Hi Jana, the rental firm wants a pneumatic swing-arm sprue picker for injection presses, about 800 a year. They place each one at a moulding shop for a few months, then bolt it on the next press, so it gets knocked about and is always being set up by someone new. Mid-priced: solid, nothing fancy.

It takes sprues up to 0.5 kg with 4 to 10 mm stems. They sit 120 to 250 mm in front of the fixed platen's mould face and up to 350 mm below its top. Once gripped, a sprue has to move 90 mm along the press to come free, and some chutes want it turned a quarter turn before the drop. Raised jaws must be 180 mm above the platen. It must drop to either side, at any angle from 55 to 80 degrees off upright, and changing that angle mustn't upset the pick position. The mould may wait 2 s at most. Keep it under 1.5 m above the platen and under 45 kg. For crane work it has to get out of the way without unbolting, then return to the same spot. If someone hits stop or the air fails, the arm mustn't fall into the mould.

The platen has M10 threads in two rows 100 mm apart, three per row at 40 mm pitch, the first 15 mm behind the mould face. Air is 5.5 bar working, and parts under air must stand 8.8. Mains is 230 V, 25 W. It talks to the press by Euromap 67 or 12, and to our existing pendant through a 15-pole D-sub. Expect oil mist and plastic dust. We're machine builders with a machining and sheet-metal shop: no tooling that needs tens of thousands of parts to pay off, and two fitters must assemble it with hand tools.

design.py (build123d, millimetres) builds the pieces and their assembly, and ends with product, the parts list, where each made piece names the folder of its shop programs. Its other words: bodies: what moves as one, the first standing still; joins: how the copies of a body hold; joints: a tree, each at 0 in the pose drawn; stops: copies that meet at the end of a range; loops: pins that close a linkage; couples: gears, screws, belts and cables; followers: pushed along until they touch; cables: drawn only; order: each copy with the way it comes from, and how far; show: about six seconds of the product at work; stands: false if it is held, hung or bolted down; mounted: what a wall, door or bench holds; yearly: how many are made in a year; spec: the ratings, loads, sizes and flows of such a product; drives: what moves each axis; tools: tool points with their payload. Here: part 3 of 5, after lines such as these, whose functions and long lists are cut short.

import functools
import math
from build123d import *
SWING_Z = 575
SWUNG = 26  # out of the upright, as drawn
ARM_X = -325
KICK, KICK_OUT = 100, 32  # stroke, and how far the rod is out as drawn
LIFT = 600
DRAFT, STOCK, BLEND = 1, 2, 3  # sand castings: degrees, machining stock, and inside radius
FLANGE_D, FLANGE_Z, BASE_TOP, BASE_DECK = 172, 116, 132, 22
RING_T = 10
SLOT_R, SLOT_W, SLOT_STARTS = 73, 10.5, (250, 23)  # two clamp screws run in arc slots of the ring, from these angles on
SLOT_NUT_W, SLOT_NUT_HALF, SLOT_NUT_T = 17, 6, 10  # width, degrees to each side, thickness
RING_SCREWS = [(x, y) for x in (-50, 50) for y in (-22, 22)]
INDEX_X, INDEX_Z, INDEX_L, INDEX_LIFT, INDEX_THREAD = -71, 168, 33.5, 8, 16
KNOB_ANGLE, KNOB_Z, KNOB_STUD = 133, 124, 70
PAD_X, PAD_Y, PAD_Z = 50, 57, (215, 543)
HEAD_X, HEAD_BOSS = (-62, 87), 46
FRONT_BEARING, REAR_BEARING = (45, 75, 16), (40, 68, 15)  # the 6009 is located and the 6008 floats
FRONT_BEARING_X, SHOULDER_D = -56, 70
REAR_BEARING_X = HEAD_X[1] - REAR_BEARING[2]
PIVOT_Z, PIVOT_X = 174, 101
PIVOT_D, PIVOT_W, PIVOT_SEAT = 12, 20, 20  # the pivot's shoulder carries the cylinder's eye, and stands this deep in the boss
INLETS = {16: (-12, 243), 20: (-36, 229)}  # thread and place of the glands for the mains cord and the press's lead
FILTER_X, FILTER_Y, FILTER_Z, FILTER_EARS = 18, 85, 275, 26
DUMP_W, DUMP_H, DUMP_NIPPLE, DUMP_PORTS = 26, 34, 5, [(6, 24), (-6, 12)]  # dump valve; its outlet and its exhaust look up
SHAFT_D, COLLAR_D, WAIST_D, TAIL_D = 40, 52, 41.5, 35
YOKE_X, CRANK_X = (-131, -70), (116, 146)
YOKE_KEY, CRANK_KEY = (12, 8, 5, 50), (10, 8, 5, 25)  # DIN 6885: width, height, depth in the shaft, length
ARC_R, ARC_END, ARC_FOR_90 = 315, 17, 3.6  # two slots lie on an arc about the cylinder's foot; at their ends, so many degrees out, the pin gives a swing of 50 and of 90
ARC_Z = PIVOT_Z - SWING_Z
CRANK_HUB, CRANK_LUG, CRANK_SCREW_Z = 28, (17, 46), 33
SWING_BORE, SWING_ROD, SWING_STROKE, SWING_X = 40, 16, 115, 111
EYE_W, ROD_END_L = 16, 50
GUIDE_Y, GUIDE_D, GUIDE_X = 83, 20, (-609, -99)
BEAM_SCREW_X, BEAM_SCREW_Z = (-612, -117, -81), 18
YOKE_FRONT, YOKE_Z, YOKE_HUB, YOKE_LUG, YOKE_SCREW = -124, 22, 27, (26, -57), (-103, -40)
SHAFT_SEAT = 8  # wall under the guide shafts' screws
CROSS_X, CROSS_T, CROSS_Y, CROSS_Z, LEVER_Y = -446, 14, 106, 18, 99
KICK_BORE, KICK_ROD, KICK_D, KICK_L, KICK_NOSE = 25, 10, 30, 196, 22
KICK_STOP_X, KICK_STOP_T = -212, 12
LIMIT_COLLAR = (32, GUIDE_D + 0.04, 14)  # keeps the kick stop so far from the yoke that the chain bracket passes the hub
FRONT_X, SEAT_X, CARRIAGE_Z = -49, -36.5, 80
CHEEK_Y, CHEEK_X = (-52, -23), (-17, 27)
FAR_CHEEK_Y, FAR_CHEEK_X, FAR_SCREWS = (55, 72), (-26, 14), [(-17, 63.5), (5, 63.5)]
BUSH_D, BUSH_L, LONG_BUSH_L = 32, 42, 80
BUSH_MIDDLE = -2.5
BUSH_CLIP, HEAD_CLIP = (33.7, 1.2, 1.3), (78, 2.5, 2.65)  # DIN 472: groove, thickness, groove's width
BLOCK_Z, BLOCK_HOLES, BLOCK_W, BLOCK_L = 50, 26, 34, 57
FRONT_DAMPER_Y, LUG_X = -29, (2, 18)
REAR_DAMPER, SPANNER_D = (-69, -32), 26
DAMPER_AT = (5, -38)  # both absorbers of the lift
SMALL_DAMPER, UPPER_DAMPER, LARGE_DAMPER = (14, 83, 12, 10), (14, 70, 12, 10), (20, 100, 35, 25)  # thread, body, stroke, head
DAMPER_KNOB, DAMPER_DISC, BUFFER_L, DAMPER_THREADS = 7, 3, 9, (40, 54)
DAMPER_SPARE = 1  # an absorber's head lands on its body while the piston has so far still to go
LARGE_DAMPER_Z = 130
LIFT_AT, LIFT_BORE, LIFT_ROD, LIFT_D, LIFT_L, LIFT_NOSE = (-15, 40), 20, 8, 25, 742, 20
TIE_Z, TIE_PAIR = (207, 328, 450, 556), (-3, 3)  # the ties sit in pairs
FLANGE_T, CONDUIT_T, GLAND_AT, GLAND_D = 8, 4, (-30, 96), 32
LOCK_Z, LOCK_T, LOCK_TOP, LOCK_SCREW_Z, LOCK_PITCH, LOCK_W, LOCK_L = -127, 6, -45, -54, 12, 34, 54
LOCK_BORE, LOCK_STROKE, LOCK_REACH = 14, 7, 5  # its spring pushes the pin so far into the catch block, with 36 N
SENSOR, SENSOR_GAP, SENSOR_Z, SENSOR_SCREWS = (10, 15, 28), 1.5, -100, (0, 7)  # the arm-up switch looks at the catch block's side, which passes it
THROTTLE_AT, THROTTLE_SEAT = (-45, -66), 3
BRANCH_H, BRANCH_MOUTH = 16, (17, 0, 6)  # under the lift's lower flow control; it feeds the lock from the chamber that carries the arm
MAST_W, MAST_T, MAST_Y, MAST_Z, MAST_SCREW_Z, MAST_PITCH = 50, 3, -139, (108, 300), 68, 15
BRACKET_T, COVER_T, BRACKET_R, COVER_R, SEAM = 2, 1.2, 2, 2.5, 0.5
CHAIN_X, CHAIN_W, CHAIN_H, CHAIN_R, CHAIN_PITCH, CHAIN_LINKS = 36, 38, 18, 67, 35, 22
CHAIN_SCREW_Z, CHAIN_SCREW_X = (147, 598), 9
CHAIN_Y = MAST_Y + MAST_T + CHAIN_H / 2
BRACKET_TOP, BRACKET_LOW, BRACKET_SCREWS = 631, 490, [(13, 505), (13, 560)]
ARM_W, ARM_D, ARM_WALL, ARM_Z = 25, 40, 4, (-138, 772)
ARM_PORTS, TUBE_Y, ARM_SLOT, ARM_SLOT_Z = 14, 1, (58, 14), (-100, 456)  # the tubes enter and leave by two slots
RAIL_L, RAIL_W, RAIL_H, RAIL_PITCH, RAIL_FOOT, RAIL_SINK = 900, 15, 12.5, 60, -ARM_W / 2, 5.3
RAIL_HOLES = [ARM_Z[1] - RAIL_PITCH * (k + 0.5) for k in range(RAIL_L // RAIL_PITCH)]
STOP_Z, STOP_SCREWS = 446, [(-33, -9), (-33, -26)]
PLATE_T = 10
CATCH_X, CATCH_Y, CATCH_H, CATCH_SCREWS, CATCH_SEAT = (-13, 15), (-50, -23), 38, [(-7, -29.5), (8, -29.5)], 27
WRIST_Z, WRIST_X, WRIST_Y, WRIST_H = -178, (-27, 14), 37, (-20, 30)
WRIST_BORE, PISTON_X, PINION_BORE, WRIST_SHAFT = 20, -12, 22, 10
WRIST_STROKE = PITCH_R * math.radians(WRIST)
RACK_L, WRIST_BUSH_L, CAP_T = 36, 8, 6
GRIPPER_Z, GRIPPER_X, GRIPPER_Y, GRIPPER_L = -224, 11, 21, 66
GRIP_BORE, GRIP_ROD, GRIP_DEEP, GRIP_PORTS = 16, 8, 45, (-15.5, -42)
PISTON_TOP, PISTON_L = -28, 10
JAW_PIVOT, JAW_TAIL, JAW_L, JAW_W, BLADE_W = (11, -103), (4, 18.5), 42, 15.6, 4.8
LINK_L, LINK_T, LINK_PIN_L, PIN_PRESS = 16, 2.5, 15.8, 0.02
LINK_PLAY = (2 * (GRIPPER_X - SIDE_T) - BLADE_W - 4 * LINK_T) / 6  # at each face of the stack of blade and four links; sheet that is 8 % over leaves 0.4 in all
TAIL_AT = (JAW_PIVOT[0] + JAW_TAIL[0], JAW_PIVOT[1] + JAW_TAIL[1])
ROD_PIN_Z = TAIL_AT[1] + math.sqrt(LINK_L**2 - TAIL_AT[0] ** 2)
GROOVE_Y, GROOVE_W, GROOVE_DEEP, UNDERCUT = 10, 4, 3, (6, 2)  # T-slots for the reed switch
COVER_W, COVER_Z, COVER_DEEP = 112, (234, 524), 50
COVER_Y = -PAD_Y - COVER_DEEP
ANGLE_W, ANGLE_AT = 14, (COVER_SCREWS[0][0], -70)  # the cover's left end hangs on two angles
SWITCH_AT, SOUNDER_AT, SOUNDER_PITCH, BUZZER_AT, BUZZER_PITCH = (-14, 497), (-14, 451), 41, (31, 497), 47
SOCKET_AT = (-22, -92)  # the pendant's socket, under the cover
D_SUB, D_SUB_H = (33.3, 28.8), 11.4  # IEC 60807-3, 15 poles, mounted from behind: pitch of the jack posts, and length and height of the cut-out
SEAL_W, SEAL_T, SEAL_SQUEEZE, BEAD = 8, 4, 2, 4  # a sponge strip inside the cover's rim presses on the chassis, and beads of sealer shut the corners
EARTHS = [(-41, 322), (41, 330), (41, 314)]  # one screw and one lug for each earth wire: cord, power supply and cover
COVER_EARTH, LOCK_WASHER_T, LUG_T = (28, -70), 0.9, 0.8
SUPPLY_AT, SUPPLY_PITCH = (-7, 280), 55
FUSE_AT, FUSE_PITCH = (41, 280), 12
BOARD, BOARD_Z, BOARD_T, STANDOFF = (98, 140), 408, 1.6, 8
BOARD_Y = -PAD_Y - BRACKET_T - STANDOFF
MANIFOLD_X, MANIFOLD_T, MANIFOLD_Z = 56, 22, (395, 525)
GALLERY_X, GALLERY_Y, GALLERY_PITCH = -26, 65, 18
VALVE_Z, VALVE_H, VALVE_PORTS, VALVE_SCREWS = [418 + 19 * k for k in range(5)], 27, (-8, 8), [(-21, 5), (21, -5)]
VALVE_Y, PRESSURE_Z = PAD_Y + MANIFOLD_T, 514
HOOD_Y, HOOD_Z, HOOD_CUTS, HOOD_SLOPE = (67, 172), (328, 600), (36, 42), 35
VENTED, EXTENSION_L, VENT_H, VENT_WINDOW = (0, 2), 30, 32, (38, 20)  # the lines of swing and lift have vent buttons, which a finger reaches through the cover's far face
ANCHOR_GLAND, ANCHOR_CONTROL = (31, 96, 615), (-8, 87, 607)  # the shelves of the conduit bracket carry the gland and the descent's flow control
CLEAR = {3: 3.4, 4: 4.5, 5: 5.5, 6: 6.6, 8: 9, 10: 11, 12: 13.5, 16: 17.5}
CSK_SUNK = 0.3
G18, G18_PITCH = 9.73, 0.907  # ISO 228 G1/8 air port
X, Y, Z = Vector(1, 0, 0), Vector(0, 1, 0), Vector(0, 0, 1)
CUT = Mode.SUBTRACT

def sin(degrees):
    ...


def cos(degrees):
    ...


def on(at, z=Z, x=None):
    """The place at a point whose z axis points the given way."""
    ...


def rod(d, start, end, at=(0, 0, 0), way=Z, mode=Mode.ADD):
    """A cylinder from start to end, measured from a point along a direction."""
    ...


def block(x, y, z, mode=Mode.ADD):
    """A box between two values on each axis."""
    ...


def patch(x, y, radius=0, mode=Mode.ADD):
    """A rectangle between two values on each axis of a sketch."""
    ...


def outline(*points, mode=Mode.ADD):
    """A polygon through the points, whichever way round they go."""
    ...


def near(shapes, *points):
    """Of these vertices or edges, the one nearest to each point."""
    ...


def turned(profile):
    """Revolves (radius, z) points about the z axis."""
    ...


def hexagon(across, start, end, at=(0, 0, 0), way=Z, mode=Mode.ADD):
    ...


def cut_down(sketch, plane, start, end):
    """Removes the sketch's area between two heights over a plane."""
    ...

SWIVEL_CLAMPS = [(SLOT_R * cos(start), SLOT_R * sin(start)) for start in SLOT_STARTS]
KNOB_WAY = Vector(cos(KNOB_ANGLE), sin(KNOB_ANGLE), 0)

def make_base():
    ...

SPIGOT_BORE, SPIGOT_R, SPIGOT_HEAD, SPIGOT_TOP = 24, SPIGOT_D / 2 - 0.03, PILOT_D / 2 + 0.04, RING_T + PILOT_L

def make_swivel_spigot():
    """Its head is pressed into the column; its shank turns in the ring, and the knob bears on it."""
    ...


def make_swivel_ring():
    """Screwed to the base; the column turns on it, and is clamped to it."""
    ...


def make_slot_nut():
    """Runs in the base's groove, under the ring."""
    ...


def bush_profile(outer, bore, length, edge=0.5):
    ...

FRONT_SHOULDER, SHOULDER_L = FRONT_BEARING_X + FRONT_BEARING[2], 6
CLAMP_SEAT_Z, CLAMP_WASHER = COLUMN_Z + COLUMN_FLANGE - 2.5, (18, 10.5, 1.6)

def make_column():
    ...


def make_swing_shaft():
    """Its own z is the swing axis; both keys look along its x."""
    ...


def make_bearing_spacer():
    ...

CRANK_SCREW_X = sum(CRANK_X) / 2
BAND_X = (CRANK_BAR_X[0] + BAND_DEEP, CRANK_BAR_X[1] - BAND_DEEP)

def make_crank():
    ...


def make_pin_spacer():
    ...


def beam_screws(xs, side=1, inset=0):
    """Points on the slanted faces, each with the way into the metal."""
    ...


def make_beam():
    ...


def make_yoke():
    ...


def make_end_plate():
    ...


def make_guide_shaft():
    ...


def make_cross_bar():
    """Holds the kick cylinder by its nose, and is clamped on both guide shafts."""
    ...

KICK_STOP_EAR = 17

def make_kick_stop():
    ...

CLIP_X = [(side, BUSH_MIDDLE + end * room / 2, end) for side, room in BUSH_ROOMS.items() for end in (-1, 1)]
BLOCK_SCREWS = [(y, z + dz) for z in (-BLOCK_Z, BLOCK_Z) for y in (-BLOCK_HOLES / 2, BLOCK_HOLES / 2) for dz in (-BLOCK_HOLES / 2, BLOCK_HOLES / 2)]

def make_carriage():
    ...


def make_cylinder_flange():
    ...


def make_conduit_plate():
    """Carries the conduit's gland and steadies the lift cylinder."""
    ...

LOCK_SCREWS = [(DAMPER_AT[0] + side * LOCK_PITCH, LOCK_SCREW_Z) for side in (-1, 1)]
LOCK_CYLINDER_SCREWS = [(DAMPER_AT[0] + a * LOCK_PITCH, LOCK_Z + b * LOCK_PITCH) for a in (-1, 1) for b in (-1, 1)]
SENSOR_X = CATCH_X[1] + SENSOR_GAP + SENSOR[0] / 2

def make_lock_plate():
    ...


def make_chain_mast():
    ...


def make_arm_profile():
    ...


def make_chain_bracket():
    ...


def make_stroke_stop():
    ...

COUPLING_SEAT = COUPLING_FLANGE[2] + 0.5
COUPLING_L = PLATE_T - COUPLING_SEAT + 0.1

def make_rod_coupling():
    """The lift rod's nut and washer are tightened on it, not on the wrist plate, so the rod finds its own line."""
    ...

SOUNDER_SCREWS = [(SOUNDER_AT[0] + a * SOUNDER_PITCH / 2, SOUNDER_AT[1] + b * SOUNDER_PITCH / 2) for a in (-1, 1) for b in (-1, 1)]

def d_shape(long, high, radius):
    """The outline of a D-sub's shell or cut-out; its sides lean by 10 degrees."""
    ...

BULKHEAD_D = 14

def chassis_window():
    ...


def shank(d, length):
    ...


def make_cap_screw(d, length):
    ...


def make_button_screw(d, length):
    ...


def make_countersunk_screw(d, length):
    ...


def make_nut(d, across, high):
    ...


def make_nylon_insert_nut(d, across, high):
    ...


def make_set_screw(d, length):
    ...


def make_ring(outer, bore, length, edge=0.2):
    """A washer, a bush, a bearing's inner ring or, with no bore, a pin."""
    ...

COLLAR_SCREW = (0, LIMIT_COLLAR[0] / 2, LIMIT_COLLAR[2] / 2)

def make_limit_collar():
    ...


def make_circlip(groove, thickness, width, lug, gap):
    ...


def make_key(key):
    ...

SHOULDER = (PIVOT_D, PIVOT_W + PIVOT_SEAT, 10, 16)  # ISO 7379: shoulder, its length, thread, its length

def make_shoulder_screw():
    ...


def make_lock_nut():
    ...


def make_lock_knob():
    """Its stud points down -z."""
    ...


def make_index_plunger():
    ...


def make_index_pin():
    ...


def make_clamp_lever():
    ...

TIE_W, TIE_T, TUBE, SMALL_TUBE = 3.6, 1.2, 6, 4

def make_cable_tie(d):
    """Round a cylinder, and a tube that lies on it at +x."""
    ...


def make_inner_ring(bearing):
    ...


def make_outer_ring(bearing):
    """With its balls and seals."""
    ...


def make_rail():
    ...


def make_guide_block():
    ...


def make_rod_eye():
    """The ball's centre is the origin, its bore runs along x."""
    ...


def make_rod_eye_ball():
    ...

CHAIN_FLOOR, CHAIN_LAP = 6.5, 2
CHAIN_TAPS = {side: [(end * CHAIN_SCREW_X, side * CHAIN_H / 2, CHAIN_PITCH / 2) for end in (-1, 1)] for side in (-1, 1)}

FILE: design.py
@functools.cache
def make_chain_link(end=False):
    """From its rear pivot along z to the next link's; the chain curls toward +y. An end link has nuts in its lids."""
    wide, high, long = CHAIN_W / 2, CHAIN_H / 2, CHAIN_PITCH
    seam, inner = wide - CHAIN_LAP, wide - 2 * CHAIN_LAP
    with BuildPart() as link:
        with BuildSketch(Plane.YZ):
            with Locations((0, long / 2)):
                SlotCenterToCenter(long, CHAIN_H, rotation=90)
        extrude(amount=wide, both=True)
        block((-inner, inner), (-high, high), (-long, 2 * long), CUT)
        block((-seam - 0.1, seam + 0.1), (-high, high), (-high, high + 0.3), CUT)
        for side in (-1, 1):
            block((side * (seam - 0.1), side * wide), (-high, high), (long - high - 0.3, 2 * long), CUT)
            rod(7, inner, wide - 0.3, (0, 0, long), side * X)
        rod(7.2, -wide, wide, way=X, mode=CUT)
        for side, gap in ((-1, 0.5), (1, 3.5)):
            block((0.1 - inner, inner - 0.1), (side * high, side * (high - 2)), (gap, long - gap))
            block((-inner, inner), (side * high, side * (high - 2)), (high + 0.3, long - gap - 3))
            for at in CHAIN_TAPS[side] if end else []:
                rod(7.4, 0, CHAIN_FLOOR, at, -side * Y)
                rod(4, 0, CHAIN_FLOOR, at, -side * Y, CUT)
    return link.part


def chain_pivots(lift=0):
    """The pivots from the mast to the bracket, as (y, z) on the carriage: up one leg, over a half circle, and down the other."""
    first, last, turn = CHAIN_SCREW_Z[0] + CHAIN_PITCH / 2, CHAIN_SCREW_Z[1] + CHAIN_PITCH / 2 + lift, math.pi * CHAIN_R

    def solve(short, low, high):
        for _ in range(40):
            low, high = ((low + high) / 2, high) if short((low + high) / 2) else (low, (low + high) / 2)
        return low

    def laid(top):
        def spot(run):
            angle = min(max(run, 0), turn) / CHAIN_R
            return CHAIN_Y + CHAIN_R * (1 - math.cos(angle)), top + CHAIN_R * math.sin(angle) + min(run, 0) + min(turn - run, 0)
        runs = [first - top]
        for _ in range(CHAIN_LINKS):
            runs.append(solve(lambda run: math.dist(spot(run), spot(runs[-1])) < CHAIN_PITCH, runs[-1], runs[-1] + 2 * CHAIN_PITCH))
        return [spot(run) for run in runs]
    return laid(solve(lambda top: laid(top)[-1][1] < last, first, ARM_Z[1]))


@functools.cache
def chain_leans(lift=0):
    """How far each link leans from the upright, end links included."""
    pivots = chain_pivots(lift)
    return [0, *[math.degrees(math.atan2(round(b[0] - a[0], 6) + 0, b[1] - a[1])) for a, b in zip(pivots, pivots[1:])], 180]


# ---------------------------------------------------------------- bought: cylinders and shock absorbers
# bore, rod, stroke, barrel, caps, length, caps' length, nose, nose's length; z = 0 is the shoulder behind the nose
SWING_CYLINDER = (SWING_BORE, SWING_ROD, SWING_STROKE, 42, 46, 201, 20, 32, 21)
KICK_CYLINDER = (KICK_BORE, KICK_ROD, KICK, KICK_D - 0.6, KICK_D, KICK_L, 24, KICK_NOSE, 22)
LIFT_CYLINDER = (LIFT_BORE, LIFT_ROD, LIFT + 50, LIFT_D - 0.4, LIFT_D, LIFT_L, 24, LIFT_NOSE, 18)
SWING_PIVOT, PORT_Z, PORT_DEEP = 215, 10, 6
SWING_TIP = ARC_R - SWING_PIVOT - ROD_END_L + 18
KICK_TIP = ARM_X + SEAT_X - 1.5 - CROSS_X - KICK_OUT
LIFT_OUT = 2
LIFT_TIP = PLATE_T - 1 - CARRIAGE_Z - ARM_Z[0] - LIFT_OUT


def ports(cylinder):
    """Seats of the front and the rear port, which look along +y."""
    return [(0, cylinder[4] / 2, z) for z in (-PORT_Z, PORT_Z - cylinder[5])]


def make_cylinder_body(cylinder, eye=False):
    bore, rod_d, _, barrel, caps, long, cap, nose, nose_l = cylinder
    with BuildPart() as body:
        turned([(0, -long), (caps / 2 - 1, -long), (caps / 2, 1 - long), (caps / 2, cap - long), (barrel / 2, cap - long), (barrel / 2, -cap), (caps / 2, -cap), (caps / 2, -1), (caps / 2 - 1, 0),
                (nose / 2, 0), (nose / 2, nose_l - 1), (nose / 2 - 1, nose_l), (rod_d / 2 + 0.04, nose_l), (rod_d / 2 + 0.04, -cap), (bore / 2, -cap), (bore / 2, cap - long), (0, cap - long)])
        for at in ports(cylinder):
            rod(G18, 0, PORT_DEEP, at, -Y, CUT)
        if eye:
            half = PIVOT_W / 2 - 0.2
            rod(26, -half, half, (0, 0, -SWING_PIVOT), X)
            block((-half, half), (-13, 13), (-SWING_PIVOT, -long))
            rod(SHOULDER[0] + 0.03, -half, half, (0, 0, -SWING_PIVOT), X, CUT)
    return body.part


def make_cylinder_rod(cylinder, tip, thread):
    """Drawn fully in, with its piston."""
    bore, rod_d, stroke, _, _, long, cap, _, _ = cylinder
    with BuildPart() as piston:
        rod(bore - 0.1, cap - long, -cap - stroke)
        rod(rod_d, cap - long, tip - 25)
        rod(thread, tip - 25, tip)
    return piston.part


def make_absorber_body(absorber, knob=0):
    """The rod leaves it at z = 0, upward, and that face is the axis's fixed stop. A knob at the other end sets the damping; without one it sets itself."""
    d, long, stroke, _ = absorber
    with BuildPart() as body:
        turned([(r, z + knob - long) for r, z in bush_profile(d, 0, long - knob, 0.8)])
        if knob:
            turned([(r, z - long) for r, z in bush_profile(d - 4, 0, knob + 1, 0.8)])
            block((-0.6, 0.6), (-d, d), (-long, 1.5 - long), CUT)
        rod(0.3 * d + 0.08, -stroke - 21 - DAMPER_SPARE, 0, mode=CUT)
    return body.part


def make_absorber_rod(absorber, buffer=0):
    """Drawn fully out. The steel disc of its head, or a buffer under that, lands on the body, so the rod carries no thrust at rest."""
    d, _, stroke, _ = absorber
    with BuildPart() as plunger:
        rod(0.3 * d, -21, stroke + buffer + DAMPER_DISC + 4)
        rod(d - 2, stroke + buffer, stroke + buffer + DAMPER_DISC)
    return plunger.part


def make_absorber_cap(absorber, buffer=0):
    d, _, stroke, head = absorber
    with BuildPart() as bumper:
        rod(d - 2, stroke + buffer + DAMPER_DISC, stroke + head)
        fillet(bumper.faces().sort_by(Axis.Z)[-1].edges(), d / 5)
        rod(0.3 * d, 0, stroke + buffer + DAMPER_DISC + 4, mode=CUT)
    return bumper.part


def make_absorber_buffer(absorber):
    d, _, stroke, _ = absorber
    with BuildPart() as ring:
        turned([(r, stroke + z) for r, z in bush_profile(d - 3, 0.3 * d, BUFFER_L, 1)])
    return ring.part


LOCK_TAPS = [(a * LOCK_PITCH, b * LOCK_PITCH, 0) for a in (-1, 1) for b in (-1, 1)]
LOCK_PORT, LOCK_TIP = (-LOCK_W / 2, 0, 9), CATCH_Y[0] + LOCK_REACH - CHEEK_Y[0] + LOCK_T


def make_lock_cylinder():
    """It seats on z = 0; its pin points down -z."""
    with BuildPart() as body:
        with BuildSketch() as section:
            Rectangle(LOCK_W, LOCK_W)
            chamfer(section.vertices(), 2.5)
            with GridLocations(LOCK_W - 2, 15, 2, 2):
                Rectangle(3, 3, mode=CUT)
            with GridLocations(15, LOCK_W - 2, 2, 2):
                Rectangle(3, 3, mode=CUT)
        extrude(amount=LOCK_L)
        rod(8.06, 0, LOCK_L, mode=CUT)
        rod(LOCK_BORE, 16, 26 + LOCK_STROKE, mode=CUT)
        rod(21, LOCK_L - 2, LOCK_L, mode=CUT)
        rod(5, 0, 5, LOCK_PORT, X, CUT)
        for at in LOCK_TAPS:
            rod(4, 0, 10, at, Z, CUT)
            rod(5.5, LOCK_L - 5, LOCK_L, at, Z, CUT)
    return body.part


def make_lock_pin():
    """With its piston, and the knob that frees it by hand."""
    with BuildPart() as pin:
        turned([*shank(8, LOCK_TIP)[:-1], (4, 16), (LOCK_BORE / 2 - 0.05, 16), (LOCK_BORE / 2 - 0.05, 26), (4, 26), (4, LOCK_L + 10), (11, LOCK_L + 13), (12, LOCK_L + 14), (12, LOCK_L + 19), (11, LOCK_L + 20), (0, LOCK_L + 20)])
    return pin.part


# ---------------------------------------------------------------- bought: air fittings and valves
THREAD_L = {G18: 5.5, 5: 4, 6: 6}
CONTROL_MOUTH, ELBOW_MOUTH, STRAIGHT_MOUTH = (24, 0, 12), (18.5, 0, 12), (0, 0, 17)


def fitting_stud(d, across, high):
    rod(d, -THREAD_L[d], 0)
    hexagon(across, 0, high)


def make_flow_control_needle():
    with BuildPart() as needle:
        fitting_stud(G18, 13, 4)
        rod(9, 4, 24)
        hexagon(9, 24, 26.5)
        rod(4, 26.5, 31)
        rod(9.5, 30, 35)
        rod(4.5, -THREAD_L[G18], 12, mode=CUT)
    return needle.part


def make_flow_control_body():
    out, _, high = CONTROL_MOUTH
    with BuildPart() as body:
        rod(14.5, 4, 20)
        rod(11.5, 0, out - 2.5, (0, 0, high), X)
        rod(9.5, 0, out, (0, 0, high), X)
        rod(9, 0, 20, mode=CUT)
        rod(TUBE + 0.2, 0, out, (0, 0, high), X, CUT)
    return body.part


def make_elbow_stud():
    with BuildPart() as stud:
        fitting_stud(5, 8, 4)
        rod(4.5, 4, 8)
        rod(2.5, -4, 8, mode=CUT)
    return stud.part


def make_wrist_control_needle():
    with BuildPart() as needle:
        fitting_stud(5, 8, 4)
        rod(4.5, 4, 17)
        hexagon(7, 17, 19)
        rod(2.5, 19, 22)
        rod(7, 21, 25)
        rod(2.5, -4, ELBOW_MOUTH[2], mode=CUT)
    return needle.part


def make_wrist_control_body():
    out, _, high = ELBOW_MOUTH
    with BuildPart() as body:
        rod(10.5, 4, 17)
        rod(9.5, 0, out - 2.2, (0, 0, high), X)
        rod(8, 0, out, (0, 0, high), X)
        rod(4.5, 4, 17, mode=CUT)
        rod(SMALL_TUBE + 0.2, 0, out, (0, 0, high), X, CUT)
    return body.part

def make_elbow_body():
    out, _, high = ELBOW_MOUTH
    with BuildPart() as body:
        rod(10.5, 4, high + 5.25)
        fillet(body.faces().sort_by(Axis.Z)[-1].edges(), 4)
        rod(10, 0, out - 2.2, (0, 0, high), X)
        rod(8, 0, out, (0, 0, high), X)
        rod(4.5, 4, 8, mode=CUT)
        rod(2.5, 4, high, mode=CUT)
        rod(SMALL_TUBE + 0.2, 0, out, (0, 0, high), X, CUT)
    return body.part


def make_lock_branch():
    """A banjo whose bolt has a port in its head."""
    out, _, high = BRANCH_MOUTH
    with BuildPart() as branch:
        fitting_stud(G18, 13, BRANCH_H)
        rod(15.2, 0, 2 * high)
        rod(SMALL_TUBE + 4, 0, out, (0, 0, high), X)
        rod(G18, BRANCH_H - PORT_DEEP, BRANCH_H, mode=CUT)
        rod(4.5, -THREAD_L[G18], BRANCH_H, mode=CUT)
        rod(SMALL_TUBE + 0.2, 0, out, (0, 0, high), X, CUT)
    return branch.part


def make_extension():
    with BuildPart() as nipple:
        fitting_stud(G18, 13, EXTENSION_L)
        rod(G18, EXTENSION_L - 7, EXTENSION_L, mode=CUT)
        rod(4.5, -THREAD_L[G18], EXTENSION_L, mode=CUT)
    return nipple.part


def make_vent_valve():
    """An elbow with a button on top; while that is pressed, the line is open to the air."""
    out, _, high = CONTROL_MOUTH
    with BuildPart() as valve:
        fitting_stud(G18, 13, 4)
        rod(14.5, 4, 20)
        rod(11.5, 0, out - 2.5, (0, 0, high), X)
        rod(9.5, 0, out, (0, 0, high), X)
        hexagon(12, 20, 24)
        rod(4, 24, VENT_H - 4)
        rod(10, VENT_H - 4, VENT_H)
        rod(4.5, -THREAD_L[G18], high, mode=CUT)
        rod(TUBE + 0.2, 0, out, (0, 0, high), X, CUT)
    return valve.part


def make_port_plug():
    with BuildPart() as plug:
        rod(G18, -THREAD_L[G18], 0)
        rod(14, 0, 3)
        hexagon(5, -2, 3, mode=CUT)
    return plug.part


FITTING_SIZES = {TUBE: (11.8, 16.5, 4.5), SMALL_TUBE: (9.8, 14.5, 3)}  # body, its height, narrowest bore


@functools.cache
def make_straight_fitting(tube):
    body, high, bore = FITTING_SIZES[tube]
    with BuildPart() as fitting:
        fitting_stud(G18, 13, 5)
        rod(body, 5, high)
        rod(tube + 4, high, high + 2.2)
        rod(bore, -6, 5, mode=CUT)
        rod(tube + 0.2, 2, high + 2.2, mode=CUT)
    return fitting.part


BULKHEAD_H, BULKHEAD_L = 10, 18


def make_bulkhead():
    """A G1/8 port above the shelf, and a push-in end for a tube below it."""
    with BuildPart() as union:
        hexagon(17, 0, BULKHEAD_H)
        rod(BULKHEAD_D, -BULKHEAD_L, 0)
        rod(G18, BULKHEAD_H - 7, BULKHEAD_H, mode=CUT)
        rod(TUBE + 0.2, -BULKHEAD_L, BULKHEAD_H, mode=CUT)
    return union.part


def make_silencer():
    with BuildPart() as silencer:
        fitting_stud(G18, 13, 4)
        turned([(0, 4), (5.5, 4), (4, 17), (0, 17)])
        rod(5, -6, 12, mode=CUT)
    return silencer.part


THROTTLE_MOUTHS = [(side * 13, 0, 8.5) for side in (1, -1)]


def make_throttle():
    """In the lock's tube, on a stud: the pin draws back gently, and springs out at once."""
    with BuildPart() as throttle:
        fitting_stud(6, 10, 13)
        rod(8, -THROTTLE_MOUTHS[0][0], THROTTLE_MOUTHS[0][0], (0, 0, THROTTLE_MOUTHS[0][2]), X)
        rod(8, 13, 20)
        rod(4, 20, 25)
        rod(7, 24, 29)
        for at in THROTTLE_MOUTHS:
            rod(SMALL_TUBE + 0.2, -10, 10, at, X, CUT)
    return throttle.part


def make_pressure_switch():
    with BuildPart() as switch:
        fitting_stud(G18, 14, 7)
        rod(18, 7, 36)
        rod(4, -6, 5, mode=CUT)
    return switch.part


VALVE_X, COIL_L = 25, 38


@functools.cache
def make_valve():
    """It seats on z = 0, over the supply gallery; both coils are at one end."""
    with BuildPart() as valve:
        block((-VALVE_X, VALVE_X), (-9, 9), (0, VALVE_H))
        block((VALVE_X, VALVE_X + COIL_L), (-8.5, 8.5), (3, VALVE_H - 2))
        block((VALVE_X + 6, VALVE_X + 32), (-7, 7), (VALVE_H - 2, VALVE_H + 10))
        for x in VALVE_PORTS:
            rod(G18, 0, 7, (x, 0, VALVE_H), -Z, CUT)
        for k in (-1, 0, 1):
            rod(4, 0, 6, (k * GALLERY_PITCH, 0, 0), Z, CUT)
        for x, z in VALVE_SCREWS:
            rod(3.3, 0, VALVE_H, (x, -z, 0), Z, CUT)
            rod(6, VALVE_H - 3, VALVE_H, (x, -z, 0), Z, CUT)
    return valve.part


DUMP_TAPS, DUMP_COIL = [(x, DUMP_H / 2, z) for x, z in DUMP_PORTS], (-DUMP_W / 2 - 8, DUMP_H / 2, DUMP_NIPPLE + 7.5)


def make_dump_valve():
    """Its inlet is a swivel nipple that points down -z."""
    x, y, z = DUMP_COIL
    with BuildPart() as valve:
        fitting_stud(G18, 17, DUMP_NIPPLE)
        block((-DUMP_W / 2, DUMP_W / 2), (-DUMP_H / 2, DUMP_H / 2), (DUMP_NIPPLE, DUMP_NIPPLE + DUMP_W))
        block((x - 8, x + 8), (-y, y), (z - 7.5, z + 7.5))
        rod(5, -6, 8, mode=CUT)
        for at in DUMP_TAPS:
            rod(G18, 0, 7, at, -Y, CUT)
    return valve.part


FILTER_W, FILTER_OUT = 40, FILTER_Y - PAD_Y


def make_filter_regulator():
    """Its bracket seats on y = 0; the air runs along x."""
    middle = (0, FILTER_OUT, 0)
    with BuildPart() as unit:
        block((-FILTER_EARS - 7, FILTER_EARS + 7), (0, 3), (-10, 10))
        block((-15, 15), (3, FILTER_OUT), (-10, 10))
        block((-FILTER_W / 2, FILTER_W / 2), (FILTER_OUT - FILTER_W / 2, FILTER_OUT + FILTER_W / 2), (-15, 15))
        rod(34, -75, -15, middle)
        rod(9, -88, -75, middle)
        rod(28, 15, 48, middle)
        rod(28, 0, FILTER_W / 2 + 12, middle, Y)
        for side in (-1, 1):
            rod(G18, FILTER_W / 2 - 8, FILTER_W / 2, middle, side * X, CUT)
            rod(CLEAR[5], 0, 3, (side * FILTER_EARS, 0, 0), Y, CUT)
    return unit.part


# ---------------------------------------------------------------- bought: electrics
CONDUIT_D, GLAND_H, GLAND_L = 28, 34, 12
CORD_D, PRESS_LEAD_D = 8, 11  # 3 x 1 and 20 x 0.5 mm2


def make_conduit_gland():
    with BuildPart() as gland:
        turned([(12.5, -GLAND_L), (GLAND_D / 2, -GLAND_L), (GLAND_D / 2, 0), (18, 0), (18, GLAND_H - 2), (16.5, GLAND_H), (CONDUIT_D / 2 + 0.3, GLAND_H), (CONDUIT_D / 2 + 0.3, 7), (12.5, 7)])
        hexagon(38, 0, 7)
        rod(25, 0, 7, mode=CUT)
    return gland.part


def make_cable_gland(thread, cable):
    across, high = thread + 4, thread + 6
    with BuildPart() as gland:
        turned([(0, -8), (thread / 2, -8), (thread / 2, 0), (across / 2 - 0.5, 0), (across / 2 - 0.5, high - 7), (across / 2 - 3, high), (0, high)])
        hexagon(across, 0, 5)
        hexagon(across, 6, high - 9)
        rod(cable + 0.2, 0, high, mode=CUT)
        rod(thread - 6, -8, 6, mode=CUT)
    return gland.part


def edge_grommet(opening, wall, lip):
    """Rubber strip of U section round an opening in a wall that lies on z = 0."""
    grown = lambda by: Face(opening.face().outer_wire().offset_2d(by))
    with BuildPart() as strip:
        extrude(Pos(0, 0, -1) * grown(lip), amount=wall + 2, dir=Z)
        cut_down(grown(2 * lip) - opening, Plane.XY, 0, wall)
        cut_down(grown(-1), Plane.XY, -1, wall + 1)
    return strip.part


@functools.cache
def make_arm_grommet():
    with BuildSketch() as slot:
        SlotOverall(*ARM_SLOT, rotation=90)
    with BuildPart() as grommet:
        add(edge_grommet(slot.sketch, ARM_WALL, 1.5))
        block((ARM_SLOT[1] / 2 - 1, 20), (-50, 50), (-1, 0), CUT)
    return grommet.part


def make_chassis_grommet():
    return edge_grommet(chassis_window(), BRACKET_T, 1.5)


def make_valve_cover_grommet(start, end, depth):
    with BuildSketch() as notch:
        patch((start, end), (HOOD_Y[0] - 20, HOOD_Y[0] + depth), 6)
    with BuildPart() as grommet:
        add(edge_grommet(notch.sketch, COVER_T, 4))
        block((-60, 60), (0, HOOD_Y[0]), (-5, 5), CUT)
    return grommet.part


SEAL_Y = -PAD_Y - BRACKET_T + SEAL_SQUEEZE - SEAL_W


def make_cover_seal():
    """Stuck round the inside of the cover's rim, and drawn squeezed."""
    with BuildPart() as strip:
        with BuildSketch(Plane.XZ.offset(-SEAL_Y)):
            for inset, mode in ((COVER_T, Mode.ADD), (COVER_T + SEAL_T, CUT)):
                patch((inset - COVER_W / 2, COVER_W / 2 - inset), (COVER_Z[0] + inset, COVER_Z[1] - inset), mode=mode)
        extrude(amount=SEAL_SQUEEZE - SEAL_W)
    return strip.part


@functools.cache
def make_seam_sealer():
    """It runs along y, from an inner corner of the cover's front to the seal."""
    with BuildPart() as bead:
        block((0, BEAD), (0, SEAL_Y - COVER_Y - COVER_T), (0, BEAD))
        fillet(near(bead.edges(), (0, 0, BEAD / 2), (BEAD / 2, 0, 0)), COVER_R)
    return bead.part


FUSE_TAPS, FUSE_TABS = [(side * FUSE_PITCH / 2, 0, 0) for side in (-1, 1)], [(side * 13, 0, 10) for side in (-1, 1)]


def make_fuse_holder():
    with BuildPart() as holder:
        block((-15, 15), (-6, 6), (0, 6))
        block((-11.5, 11.5), (-5, 5), (6, 16))
        for x, _, z in FUSE_TABS:
            block((x - 0.4, x + 0.4), (-2.4, 2.4), (6, z + 3))
        for at in FUSE_TAPS:
            rod(3, 0, 5, at, Z, CUT)
    return holder.part


def make_switch_housing():
    with BuildPart() as housing:
        block((-15.5, 15.5), (-12.5, 12.5), (0, 2.2))
        block((-14.15, 14.15), (-10.9, 10.9), (-17, 0))
        with BuildSketch(Plane.XZ):
            for side in (-1, 1):
                outline((side * 14, -COVER_T), (side * 14.75, -COVER_T), (side * 14, -9))
        extrude(amount=4, both=True)
        block((-12.2, 12.2), (-9.2, 9.2), (-4, 2.2), CUT)
        with Locations((5, 0, -21.5)):
            with GridLocations(10, 11, 2, 2):
                Box(0.8, 6.3, 9)
    return housing.part


def make_switch_rocker():
    with BuildPart() as rocker:
        with BuildSketch(Plane.XZ):
            outline((-12, -4), (12, -4), (12, 2.6), (0, 3.2), (-12, 6))
        extrude(amount=9, both=True)
    return rocker.part


SOUNDER_TAPS = [(x - SOUNDER_AT[0], z - SOUNDER_AT[1], 0) for x, z in SOUNDER_SCREWS]
BUZZER_TAPS = [(side * BUZZER_PITCH / 2, 0, 0) for side in (-1, 1)]
SOCKET_TAPS = [(side * D_SUB[0] / 2, 0, 0) for side in (-1, 1)]
SUPPLY_TAPS = [(side * SUPPLY_PITCH / 2, 0, 0) for side in (-1, 1)]


def make_sounder():
    with BuildPart() as sounder:
        with BuildSketch():
            RectangleRounded(50, 50, 4)
        extrude(amount=5)
        rod(44, 5, 15)
        rod(42, 0, 2, mode=CUT)
        for at in SOUNDER_TAPS:
            rod(3, 0, 5, at, Z, CUT)
    return sounder.part


def make_buzzer():
    with BuildPart() as buzzer:
        with BuildSketch():
            SlotCenterToCenter(BUZZER_PITCH, 8)
        extrude(amount=5)
        rod(30, 0, 14)
        rod(5, 0, 2, mode=CUT)
        for at in BUZZER_TAPS:
            rod(3, 0, 5, at, Z, CUT)
    return buzzer.part


def make_socket():
    """D-sub (IEC 60807-3), mounted from behind; it looks down -z."""
    pitch, cut_out = D_SUB
    with BuildPart() as socket:
        block((-pitch / 2 - 3, pitch / 2 + 3), (-6.25, 6.25), (0, 1))
        extrude(Pos(0, 0, -6) * d_shape(cut_out - 4.1, 7.9, 2.5), amount=14, dir=Z)
        for at in SOCKET_TAPS:
            rod(5.5, 1, 5, at)
            rod(3, 0, 5, at, Z, CUT)
    return socket.part


def make_power_supply():
    with BuildPart() as supply:
        block((-39, 39), (-25.5, 25.5), (0, 28))
        block((25, 39), (-24, 24), (15, 28), CUT)
        with Locations((-7, 0, 28)):
            with GridLocations(9, 10, 6, 4):
                Cylinder(2.5, 2, mode=CUT)
        for at in SUPPLY_TAPS:
            rod(3, 0, 3, at, Z, CUT)
    return supply.part


def make_earth_lug():
    with BuildPart() as lug:
        with BuildSketch():
            Circle(4)
            patch((0, 8), (-1.2, 1.2))
            Circle(2.15, mode=CUT)
        extrude(amount=LUG_T)
        rod(3.4, 6, 13, (0, 0, 1.8), X)
    return lug.part


def make_proximity_switch():
    """It seats on y = 0 and senses toward -x, by the round spot; its oblong holes set the gap."""
    thick, wide, long = SENSOR
    with BuildPart() as switch:
        block((-thick / 2, thick / 2), (0, wide), (-long / 2, long / 2))
        rod(8, 0, 0.1, (-thick / 2, wide - 5, 6 - long / 2), X, CUT)
        with BuildSketch(Plane.XZ):
            with Locations(*[(0, z) for z in SENSOR_SCREWS]):
                SlotCenterToCenter(2, 3.2)
        extrude(amount=-wide, mode=CUT)
    return switch.part


def make_groove_switch():
    """Its clamp screw lifts the foot against the lips of the slot."""
    with BuildPart() as switch:
        block((0.1, GROOVE_DEEP), (0.1 - GROOVE_W / 2, GROOVE_W / 2 - 0.1), (-11, 11))
        block((0.1, UNDERCUT[1]), (0.1 - UNDERCUT[0] / 2, UNDERCUT[0] / 2 - 0.1), (-11, 11))
        rod(2.5, 0, 1, (0, 0, -8), X)
        hexagon(1.3, GROOVE_DEEP - 1.2, GROOVE_DEEP, (0, 0, -8), X, CUT)
    return switch.part


BARREL_R, REED = SWING_CYLINDER[3] / 2, (7, 9, 28)  # high, wide, long


def make_band_switch():
    """It lies on the swing cylinder at +x."""
    with BuildPart() as switch:
        block((BARREL_R, BARREL_R + REED[0]), (-REED[1] / 2, REED[1] / 2), (-REED[2] / 2, REED[2] / 2))
    return switch.part


def make_switch_band():
    with BuildPart() as band:
        with BuildSketch():
            for more, mode in ((0.5, Mode.ADD), (0, CUT)):
                Circle(BARREL_R + more, mode=mode)
                patch((0, BARREL_R + REED[0] + more), (-REED[1] / 2 - more, REED[1] / 2 + more), mode=mode)
        extrude(amount=4, both=True)
        rod(5, -8, 8, (BARREL_R + REED[0] + 2.7, 0, 0), Y)
    return band.part


# ---------------------------------------------------------------- places
FRAME = Location((0, 0, SWING_Z), (-SWUNG, 0, 0))
CARRIAGE = FRAME * Pos(ARM_X, 0, 0)
CROSS_BAR = FRAME * Pos(CROSS_X, 0, 0)
KICK_STOP = FRAME * Pos(KICK_STOP_X, -GUIDE_Y, 0)
COLLAR = FRAME * on((YOKE_FRONT - LIMIT_COLLAR[2], -GUIDE_Y, 0), X, Y)
STROKE_STOP = CARRIAGE * Pos(0, 0, STOP_Z)
WRIST_BODY = CARRIAGE * Pos(0, 0, WRIST_Z)
GRIPPER = CARRIAGE * Pos(0, 0, GRIPPER_Z)
WORLD, RING, SHAFT = Location(), Pos(0, 0, BASE_TOP), FRAME * on((0, 0, 0), X, Y)


def point(place, at=(0, 0, 0)):
    return (place * Pos(at)).position


def heading(place, way=Z):
    return point(place, way) - point(place)


def seats(place, way, points):
    """Places of screws that are driven along a direction."""
    return [place * on(at, -Vector(way)) for at in points]


ANGLE_PIN = FRAME * on((SWING_X, -ARC_R * sin(ARC_END), ARC_Z + ARC_R * cos(ARC_END)), X)
SWING_FOOT = Vector(SWING_X, 0, PIVOT_Z)
SWING_OUT = (point(ANGLE_PIN) - SWING_FOOT).length - ARC_R
SWING_BARREL = on(SWING_FOOT, point(ANGLE_PIN) - SWING_FOOT, X) * Pos(0, 0, SWING_PIVOT)
ROD_EYE = SWING_BARREL * Pos(0, 0, ARC_R - SWING_PIVOT + SWING_OUT)
KICK_BARREL = CROSS_BAR * on((0, 0, 0), X, Y)
LIFT_BARREL = CARRIAGE * on((*LIFT_AT, -CARRIAGE_Z), -Z, -Y)
LOCK_PLATE = CARRIAGE * on((0, CHEEK_Y[0], 0), -Y, X)
LOCK_BARREL = LOCK_PLATE * Pos(DAMPER_AT[0], LOCK_Z, LOCK_T)
THROTTLE = CARRIAGE * on((CHEEK_X[0] + THROTTLE_SEAT, *THROTTLE_AT), -X, Z)
BULKHEAD = Pos(ANCHOR_CONTROL)
LOCK_BRANCH = LIFT_BARREL * on(ports(LIFT_CYLINDER)[0], Y, -Z)
FLOW_CONTROLS = [*[barrel * on(at, Y, way) for barrel, cylinder, ways in ((SWING_BARREL, SWING_CYLINDER, (-Z, Z)), (KICK_BARREL, KICK_CYLINDER, (X - Z, Z))) for at, way in zip(ports(cylinder), ways)],
                 LOCK_BRANCH * Pos(0, 0, BRANCH_H) * Rot(0, 0, 45), LIFT_BARREL * on(ports(LIFT_CYLINDER)[1], Y, Z), BULKHEAD * on((0, 0, BULKHEAD_H), Z, -X)]

ABSORBER_TIP = SMALL_DAMPER[2] + SMALL_DAMPER[3]
REAR_DAMPER_X = 44
ABSORBERS = [CARRIAGE * on((FRONT_X - ABSORBER_TIP, FRONT_DAMPER_Y, 0), X), CARRIAGE * on((REAR_DAMPER_X, *REAR_DAMPER), X)]
UPPER_ABSORBER = CARRIAGE * on((*DAMPER_AT, ARM_Z[0] + CATCH_H + UPPER_DAMPER[3]), -Z)
UPPER_PLUNGER = UPPER_ABSORBER * Pos(0, 0, -UPPER_DAMPER[2])
LARGE_ABSORBER = CARRIAGE * Pos(*DAMPER_AT, LARGE_DAMPER_Z)

WRIST_CAPS = [WRIST_BODY * on((0, side * WRIST_Y, 0), side * Y, X) for side in (-1, 1)]
WRIST_PISTON = WRIST_BODY * on((PISTON_X, WRIST_STROKE / 2, 0), Y, X)
JAWS = [GRIPPER * on((0, side * JAW_PIVOT[0], JAW_PIVOT[1]), side * X, side * Y) for side in (-1, 1)]
TAILS = [Vector(0, side * TAIL_AT[0], TAIL_AT[1]) for side in (-1, 1)]
ROD_PIN = Vector(0, 0, ROD_PIN_Z)
LAYERS = [BLADE_W / 2 + LINK_PLAY + k * (LINK_T + LINK_PLAY) for k in (0, 1)]  # the near jaw's links lie inside the far jaw's, and a spacer fills the other layer on each tail pin
LINKS = [GRIPPER * on((tail + ROD_PIN) / 2 + X * side * layer, side * X, tail - ROD_PIN) for tail, layer in zip(TAILS, LAYERS) for side in (-1, 1)]
LINK_SPACERS = [GRIPPER * on(tail + X * side * layer, side * X) for tail, layer in zip(TAILS, LAYERS[::-1]) for side in (-1, 1)]
SLEEVE = CARRIAGE * Pos(*LIFT_AT, ARM_Z[0] - PLATE_T + COUPLING_SEAT)
ELBOWS = [WRIST_CAPS[0] * Pos(PISTON_X, 0, CAP_T) * Rot(0, 0, 10), WRIST_CAPS[1] * Pos(PISTON_X, 0, CAP_T), GRIPPER * on((0, -GRIPPER_Y, GRIP_PORTS[0]), -Y, (1, 0, 1.5)),
          GRIPPER * on((0, -GRIPPER_Y, GRIP_PORTS[1]), -Y, (1, 0, 1.5)), LOCK_BARREL * on(LOCK_PORT, -X, Y)]

CHASSIS = on((0, -PAD_Y, 0), -Y, X)
EARTH_STUDS = [*[CHASSIS * on((x, y, BRACKET_T), Z, (-x, 0, 0)) for x, y in EARTHS], Pos(*COVER_EARTH, COVER_Z[0] + COVER_T)]
COVER_ANGLES = [Pos(*ANGLE_AT, z) * Rot(0, turn, 0) for z, turn in zip(COVER_Z, (180, 0))]
SUPPLY = CHASSIS * Pos(*SUPPLY_AT, BRACKET_T)
FUSE = CHASSIS * on((*FUSE_AT, BRACKET_T), Z, Y)
CONTROL_BOARD = on((0, BOARD_Y, BOARD_Z), -Y, X)
SWITCH = on((SWITCH_AT[0], COVER_Y, SWITCH_AT[1]), -Y, -Z)
SOUNDER = on((SOUNDER_AT[0], COVER_Y + COVER_T, SOUNDER_AT[1]), Y, X)
BUZZER = on((BUZZER_AT[0], COVER_Y + COVER_T, BUZZER_AT[1]), Y, (1, 0, -1))
PENDANT_SOCKET = Pos(*SOCKET_AT, COVER_Z[0] + COVER_T)
BEADS = [Pos(side * (COVER_W / 2 - COVER_T), COVER_Y + COVER_T, z + up * COVER_T) * Rot(0, turn, 0)
         for side, z, up, turn in ((-1, COVER_Z[0], 1, 0), (-1, COVER_Z[1], -1, 90), (1, COVER_Z[1], -1, 180), (1, COVER_Z[0], 1, 270))]
VALVES = [on((GALLERY_X, VALVE_Y, z), Y, X) for z in VALVE_Z]
FILTER = Pos(FILTER_X, PAD_Y, FILTER_Z)
DUMP = on((FILTER_X - FILTER_W / 2, FILTER_Y, FILTER_Z), -X, -Y)
CORD_INLET, PRESS_INLET = [on((x, PAD_Y, z), Y, X) for x, z in INLETS.values()]
VALVE_OUTLETS = [valve * Pos(x, 0, VALVE_H) for valve in VALVES for x in VALVE_PORTS]  # swing, kick, lift, wrist, grip
EXTENSIONS = [place for k in VENTED for place in VALVE_OUTLETS[2 * k:2 * k + 2]]
VENT_VALVES = [place * on((0, 0, EXTENSION_L), Z, way) for place, way in zip(EXTENSIONS, (Y, Y, -Y, -Y))]  # the swing's tubes leave downward, the lift's upward
FITTINGS = [*VALVE_OUTLETS[2:4], on((GALLERY_X, GALLERY_Y, MANIFOLD_Z[0]), -Z, X), DUMP * on(DUMP_TAPS[0], Y, Z), on((FILTER_X + FILTER_W / 2, FILTER_Y, FILTER_Z), X)]  # the last takes the shop's air
SMALL_FITTINGS = VALVE_OUTLETS[6:]
GLANDS = [Pos(ANCHOR_GLAND), CARRIAGE * Pos(*GLAND_AT, CARRIAGE_Z + CONDUIT_T)]
BAND_SWITCHES = [SWING_BARREL * Pos(0, 0, (end * SWING_STROKE - SWING_CYLINDER[5]) / 2) * Rot(0, 0, -35) for end in (-1, 1)]  # over the piston at each end of its stroke
PROXIMITY = CARRIAGE * Pos(SENSOR_X, CHEEK_Y[0], SENSOR_Z)
GROOVE_SWITCH = GRIPPER * Pos(GRIPPER_X - GROOVE_DEEP, GROOVE_Y, PISTON_TOP)
CHAIN = [CARRIAGE * Pos(CHAIN_X, *at) * Rot(-lean, 0, 0) for at, lean in zip([(CHAIN_Y, CHAIN_SCREW_Z[0] - CHAIN_PITCH / 2), *chain_pivots()], chain_leans())]
LIFT_TUBE, KICK_TUBE = 85, 60  # degrees round the barrel at which the tied tubes lie
KICK_TIE_Z = (-55, -131)

if __name__ == "__main__":
    cap, button = make_cap_screw, make_button_screw
    assembly = Compound(children=[
        WORLD * make_base(),  # Base-1
        on(KNOB_WAY * (SPIGOT_R + KNOB_STUD) + Z * KNOB_Z, KNOB_WAY) * make_lock_knob(),  # Lock knob-1
        RING * make_swivel_ring(),  # Swivel ring-1
        *[RING * Pos(x, y, RING_T - CSK_SUNK) * make_countersunk_screw(8, 25) for x, y in RING_SCREWS],  # Ring screw
        RING * make_swivel_spigot(),  # Swivel spigot-1
        WORLD * make_column(),  # Column-1
        *[RING * Rot(0, 0, start) * Pos(SLOT_R, 0, -SLOT_NUT_T) * make_slot_nut() for start in SLOT_STARTS],  # Slot nut
        *[Pos(x, y, CLAMP_SEAT_Z) * make_ring(*CLAMP_WASHER) for x, y in SWIVEL_CLAMPS],  # Swivel clamp washer
        *[Pos(x, y, CLAMP_SEAT_Z + CLAMP_WASHER[2]) * cap(10, 40) for x, y in SWIVEL_CLAMPS],  # Swivel clamp screw
        Pos(INDEX_X, 0, INDEX_Z) * make_index_plunger(),  # Index plunger-1
        Pos(INDEX_X, 0, INDEX_Z) * make_index_pin(),  # Index pin-1

        SHAFT * Pos(0, 0, FRONT_BEARING_X) * make_outer_ring(FRONT_BEARING),  # Front bearing outer ring-1
        SHAFT * Pos(0, 0, FRONT_BEARING_X) * make_inner_ring(FRONT_BEARING),  # Front bearing inner ring-1
        SHAFT * Pos(0, 0, REAR_BEARING_X) * make_outer_ring(REAR_BEARING),  # Rear bearing outer ring-1
        SHAFT * Pos(0, 0, REAR_BEARING_X) * make_inner_ring(REAR_BEARING),  # Rear bearing inner ring-1
        SHAFT * Pos(0, 0, FRONT_BEARING_X - HEAD_CLIP[1]) * make_circlip(*HEAD_CLIP[:2], 6.6, 7.8, 10),  # Bearing circlip-1
        SHAFT * make_swing_shaft(),  # Swing shaft-1
        SHAFT * Pos(0, 0, FRONT_SHOULDER) * make_bearing_spacer(),  # Bearing spacer-1
        SHAFT * Pos(0, 0, HEAD_X[1]) * make_lock_nut(),  # Shaft lock nut-1
        SHAFT * on((SHAFT_D / 2 - YOKE_KEY[2], 0, sum(YOKE_X) / 2), X, Y) * make_key(YOKE_KEY),  # Yoke key-1
        SHAFT * on((TAIL_D / 2 - CRANK_KEY[2], 0, sum(CRANK_X) / 2), X, Y) * make_key(CRANK_KEY),  # Crank key-1
        FRAME * make_crank(),  # Crank-1
        FRAME * on((CRANK_SCREW_X, CRANK_LUG[0] - STOCK, CRANK_SCREW_Z), Y) * cap(8, 30),  # Crank screw-1
        ANGLE_PIN * Pos(0, 0, BAND_X[1] - SWING_X + 2.5) * cap(12, 70),  # Angle pin-1
        ANGLE_PIN * Pos(0, 0, BAND_X[1] - SWING_X) * make_ring(24, 13, 2.5),  # Pin washer-1
        ANGLE_PIN * Pos(0, 0, EYE_W / 2) * make_pin_spacer(),  # Pin spacer-1
        ANGLE_PIN * on((0, 0, -EYE_W / 2), -Z) * make_nylon_insert_nut(12, 18, 10.8),  # Pin nut-1
        ROD_EYE * make_rod_eye_ball(),  # Rod eye ball-1
        ROD_EYE * make_rod_eye(),  # Rod eye-1
        ROD_EYE * Pos(0, 0, -ROD_END_L - 6) * make_nut(12, 18, 6),  # Rod eye nut-1
        SWING_BARREL * make_cylinder_body(SWING_CYLINDER, True),  # Swing cylinder-1
        SWING_BARREL * Pos(0, 0, SWING_OUT) * make_cylinder_rod(SWING_CYLINDER, SWING_TIP, 12),  # Swing rod-1
        on((PIVOT_X - PIVOT_SEAT, 0, PIVOT_Z), X) * make_shoulder_screw(),  # Pivot screw, thread lock-1
        *[place * make_band_switch() for place in BAND_SWITCHES],  # Swing reed switch
        *[place * make_switch_band() for place in BAND_SWITCHES],  # Switch band

        FRAME * make_yoke(),  # Yoke-1
        FRAME * on((YOKE_SCREW[0], STOCK - YOKE_LUG[0], YOKE_SCREW[1]), -Y) * cap(10, 45),  # Yoke screw-1
        FRAME * make_end_plate(),  # End plate-1
        *[FRAME * Rot(turn, 0, 0) * make_beam() for turn in (180, 0)],  # Beam
        *[FRAME * on(at, -way) * button(6, 16) for side in (-1, 1) for at, way in beam_screws(BEAM_SCREW_X, side)],  # Beam screw
        *[FRAME * on((GUIDE_X[0], side * GUIDE_Y, 0), X) * make_guide_shaft() for side in (-1, 1)],  # Guide shaft
        *[FRAME * on((x + end * SHAFT_SEAT, side * GUIDE_Y, 0), end * X) * cap(10, 25) for x, end in zip(GUIDE_X, (-1, 1)) for side in (-1, 1)],  # Guide shaft screw
        COLLAR * make_limit_collar(),  # Limit collar-1
        COLLAR * on((0, GUIDE_D / 2 + 8, COLLAR_SCREW[2]), Y) * make_set_screw(6, 8),  # Collar screw-1
        KICK_STOP * make_kick_stop(),  # Kick stop-1
        KICK_STOP * Pos(KICK_STOP_T / 2, KICK_STOP_EAR + 3, 9) * cap(5, 16),  # Kick stop screw-1
        CROSS_BAR * make_cross_bar(),  # Cross bar-1
        *[CROSS_BAR * on((CROSS_T / 2, side * LEVER_Y, CROSS_Z), Z, -side * Y) * make_clamp_lever() for side in (-1, 1)],  # Clamp lever
        KICK_BARREL * make_cylinder_body(KICK_CYLINDER),  # Kick cylinder-1

        KICK_BARREL * Pos(0, 0, KICK_OUT) * make_cylinder_rod(KICK_CYLINDER, KICK_TIP, KICK_ROD),  # Kick rod-1
        KICK_BARREL * Pos(0, 0, CROSS_T) * make_nut(KICK_NOSE, 30, 8),  # Kick nose nut-1
        CARRIAGE * on((FRONT_X, 0, 0), -X) * make_nut(KICK_ROD, 16, 5),  # Kick rod nut-1
        *[KICK_BARREL * Pos(0, 0, z + dz) * Rot(0, 0, KICK_TUBE) * make_cable_tie(KICK_CYLINDER[3]) for z in KICK_TIE_Z for dz in TIE_PAIR],  # Kick tie

        CARRIAGE * make_carriage(),  # Carriage-1
        *[CARRIAGE * on((BUSH_MIDDLE - k * BUSH_L, GUIDE_Y, 0), X) * make_ring(BUSH_D, GUIDE_D + 0.04, BUSH_L, 0.5) for k in (1, 0)],  # Ball bush
        CARRIAGE * on((BUSH_MIDDLE - LONG_BUSH_L / 2, -GUIDE_Y, 0), X) * make_ring(BUSH_D, GUIDE_D + 0.04, LONG_BUSH_L, 0.5),  # Long ball bush-1
        *[CARRIAGE * on((x, side * GUIDE_Y, 0), end * X) * make_circlip(*BUSH_CLIP[:2], 3.2, 5.4, 6.6) for side, x, end in CLIP_X],  # Bush circlip
        *[CARRIAGE * Pos(0, 0, z) * make_guide_block() for z in (-BLOCK_Z, BLOCK_Z)],  # Guide block
        *[place * cap(4, 12) for place in seats(CARRIAGE, X, [(FRONT_X + 5.5, y, z) for y, z in BLOCK_SCREWS])],  # Block screw
        *[place * make_absorber_body(SMALL_DAMPER, DAMPER_KNOB) for place in ABSORBERS],  # Shock absorber
        *[place * make_absorber_rod(SMALL_DAMPER) for place in ABSORBERS],  # Absorber rod
        *[place * make_absorber_cap(SMALL_DAMPER) for place in ABSORBERS],  # Absorber cap
        UPPER_ABSORBER * make_absorber_body(UPPER_DAMPER),  # Upper shock absorber-1
        UPPER_PLUNGER * make_absorber_rod(UPPER_DAMPER),  # Upper absorber rod-1
        UPPER_PLUNGER * make_absorber_cap(UPPER_DAMPER),  # Upper absorber cap-1
        *[place * make_nut(SMALL_DAMPER[0], 18, 5) for place in (CROSS_BAR * on((0, FRONT_DAMPER_Y, 0), -X), CARRIAGE * on((LUG_X[0], *REAR_DAMPER), -X), CARRIAGE * on((LUG_X[1], *REAR_DAMPER), X), CARRIAGE * on((*DAMPER_AT, -CARRIAGE_Z), -Z))],  # Absorber nut
        LARGE_ABSORBER * make_absorber_body(LARGE_DAMPER),  # Large shock absorber-1
        LARGE_ABSORBER * make_absorber_rod(LARGE_DAMPER, BUFFER_L),  # Large absorber rod-1
        LARGE_ABSORBER * make_absorber_cap(LARGE_DAMPER, BUFFER_L),  # Large absorber cap-1
        LARGE_ABSORBER * make_absorber_buffer(LARGE_DAMPER),  # Large absorber buffer-1
        CARRIAGE * Pos(*DAMPER_AT, CARRIAGE_Z) * make_nut(LARGE_DAMPER[0], 26, 7),  # Large absorber nut-1
        CARRIAGE * Pos(0, 0, -CARRIAGE_Z - FLANGE_T) * make_cylinder_flange(),  # Cylinder flange-1
        *[place * cap(6, 20) for place in seats(CARRIAGE, Z, [(x, y, -CARRIAGE_Z - FLANGE_T) for x, y in FAR_SCREWS])],  # Flange screw
        CARRIAGE * Pos(0, 0, CARRIAGE_Z) * make_conduit_plate(),  # Conduit plate-1
        *[CARRIAGE * Pos(x, y, CARRIAGE_Z + CONDUIT_T) * cap(6, 16) for x, y in FAR_SCREWS],  # Conduit plate screw
        LIFT_BARREL * make_cylinder_body(LIFT_CYLINDER),  # Lift cylinder-1
        LIFT_BARREL * Pos(0, 0, LIFT_OUT) * make_cylinder_rod(LIFT_CYLINDER, LIFT_TIP, LIFT_ROD),  # Lift rod-1
        LIFT_BARREL * Pos(0, 0, FLANGE_T) * Rot(0, 0, 30) * make_nut(LIFT_NOSE, 26, 7),  # Lift nose nut-1
        SLEEVE * make_rod_coupling(),  # Rod coupling-1
        SLEEVE * Pos(0, 0, COUPLING_L) * make_ring(16, 8.4, 1.6),  # Coupling washer-1
        SLEEVE * Pos(0, 0, COUPLING_L + 1.6) * make_nut(LIFT_ROD, 13, 4),  # Lift rod nut-1
        *[CARRIAGE * Pos(*LIFT_AT, z + dz) * Rot(0, 0, LIFT_TUBE) * make_cable_tie(LIFT_CYLINDER[3]) for z in TIE_Z for dz in TIE_PAIR],  # Lift tie
        LOCK_BRANCH * make_lock_branch(),  # Lock branch-1
        *[place * make_flow_control_needle() for place in FLOW_CONTROLS],  # Flow control needle
        *[place * make_flow_control_body() for place in FLOW_CONTROLS],  # Flow control body
        LOCK_PLATE * make_lock_plate(),  # Lock plate-1
        *[LOCK_PLATE * Pos(*at, LOCK_T) * button(6, 16) for at in LOCK_SCREWS],  # Lock plate screw
        LOCK_BARREL * make_lock_cylinder(),  # Lock cylinder-1
        LOCK_BARREL * make_lock_pin(),  # Lock pin-1
        *[LOCK_PLATE * on((*at, CSK_SUNK), -Z) * make_countersunk_screw(4, 12) for at in LOCK_CYLINDER_SCREWS],  # Lock cylinder screw
        THROTTLE * make_throttle(),  # Lock throttle-1
        PROXIMITY * make_proximity_switch(),  # Arm-up proximity switch-1
        *[place * button(3, 20) for place in seats(PROXIMITY, -Y, [(0, SENSOR[1], z) for z in SENSOR_SCREWS])],  # Proximity switch screw
        CARRIAGE * make_chain_mast(),  # Chain mast-1
        *[place * button(5, 12) for place in seats(CARRIAGE, Y, [(DAMPER_AT[0] + side * MAST_PITCH, CHEEK_Y[0] - MAST_T, MAST_SCREW_Z) for side in (-1, 1)])],  # Mast screw
        *[place * make_chain_link() for place in CHAIN[1:-1]],  # Chain link
        *[place * make_chain_link(True) for place in (CHAIN[0], CHAIN[-1])],  # Chain end
        *[place * on(at, side * Y) * Pos(0, 0, sheet) * button(4, 8) for place, side, sheet in ((CHAIN[0], -1, MAST_T), (CHAIN[-1], 1, BRACKET_T)) for at in CHAIN_TAPS[side]],  # Chain screw

        CARRIAGE * make_arm_profile(),  # Arm profile-1
        *[CARRIAGE * on((ARM_W / 2 - ARM_WALL, TUBE_Y, z), X, Y) * make_arm_grommet() for z in ARM_SLOT_Z],  # Arm grommet
        CARRIAGE * make_rail(),  # Guide rail-1
        *[place * cap(4, 14) for place in seats(CARRIAGE, X, [(RAIL_FOOT - RAIL_H + RAIL_SINK, 0, z) for z in RAIL_HOLES])],  # Rail screw
        CARRIAGE * make_chain_bracket(),  # Chain bracket-1
        *[place * button(4, 8) for place in seats(CARRIAGE, -X, [(ARM_W / 2 + BRACKET_T, y, z) for y, z in BRACKET_SCREWS])],  # Bracket screw
        STROKE_STOP * make_stroke_stop(),  # Stroke stop-1
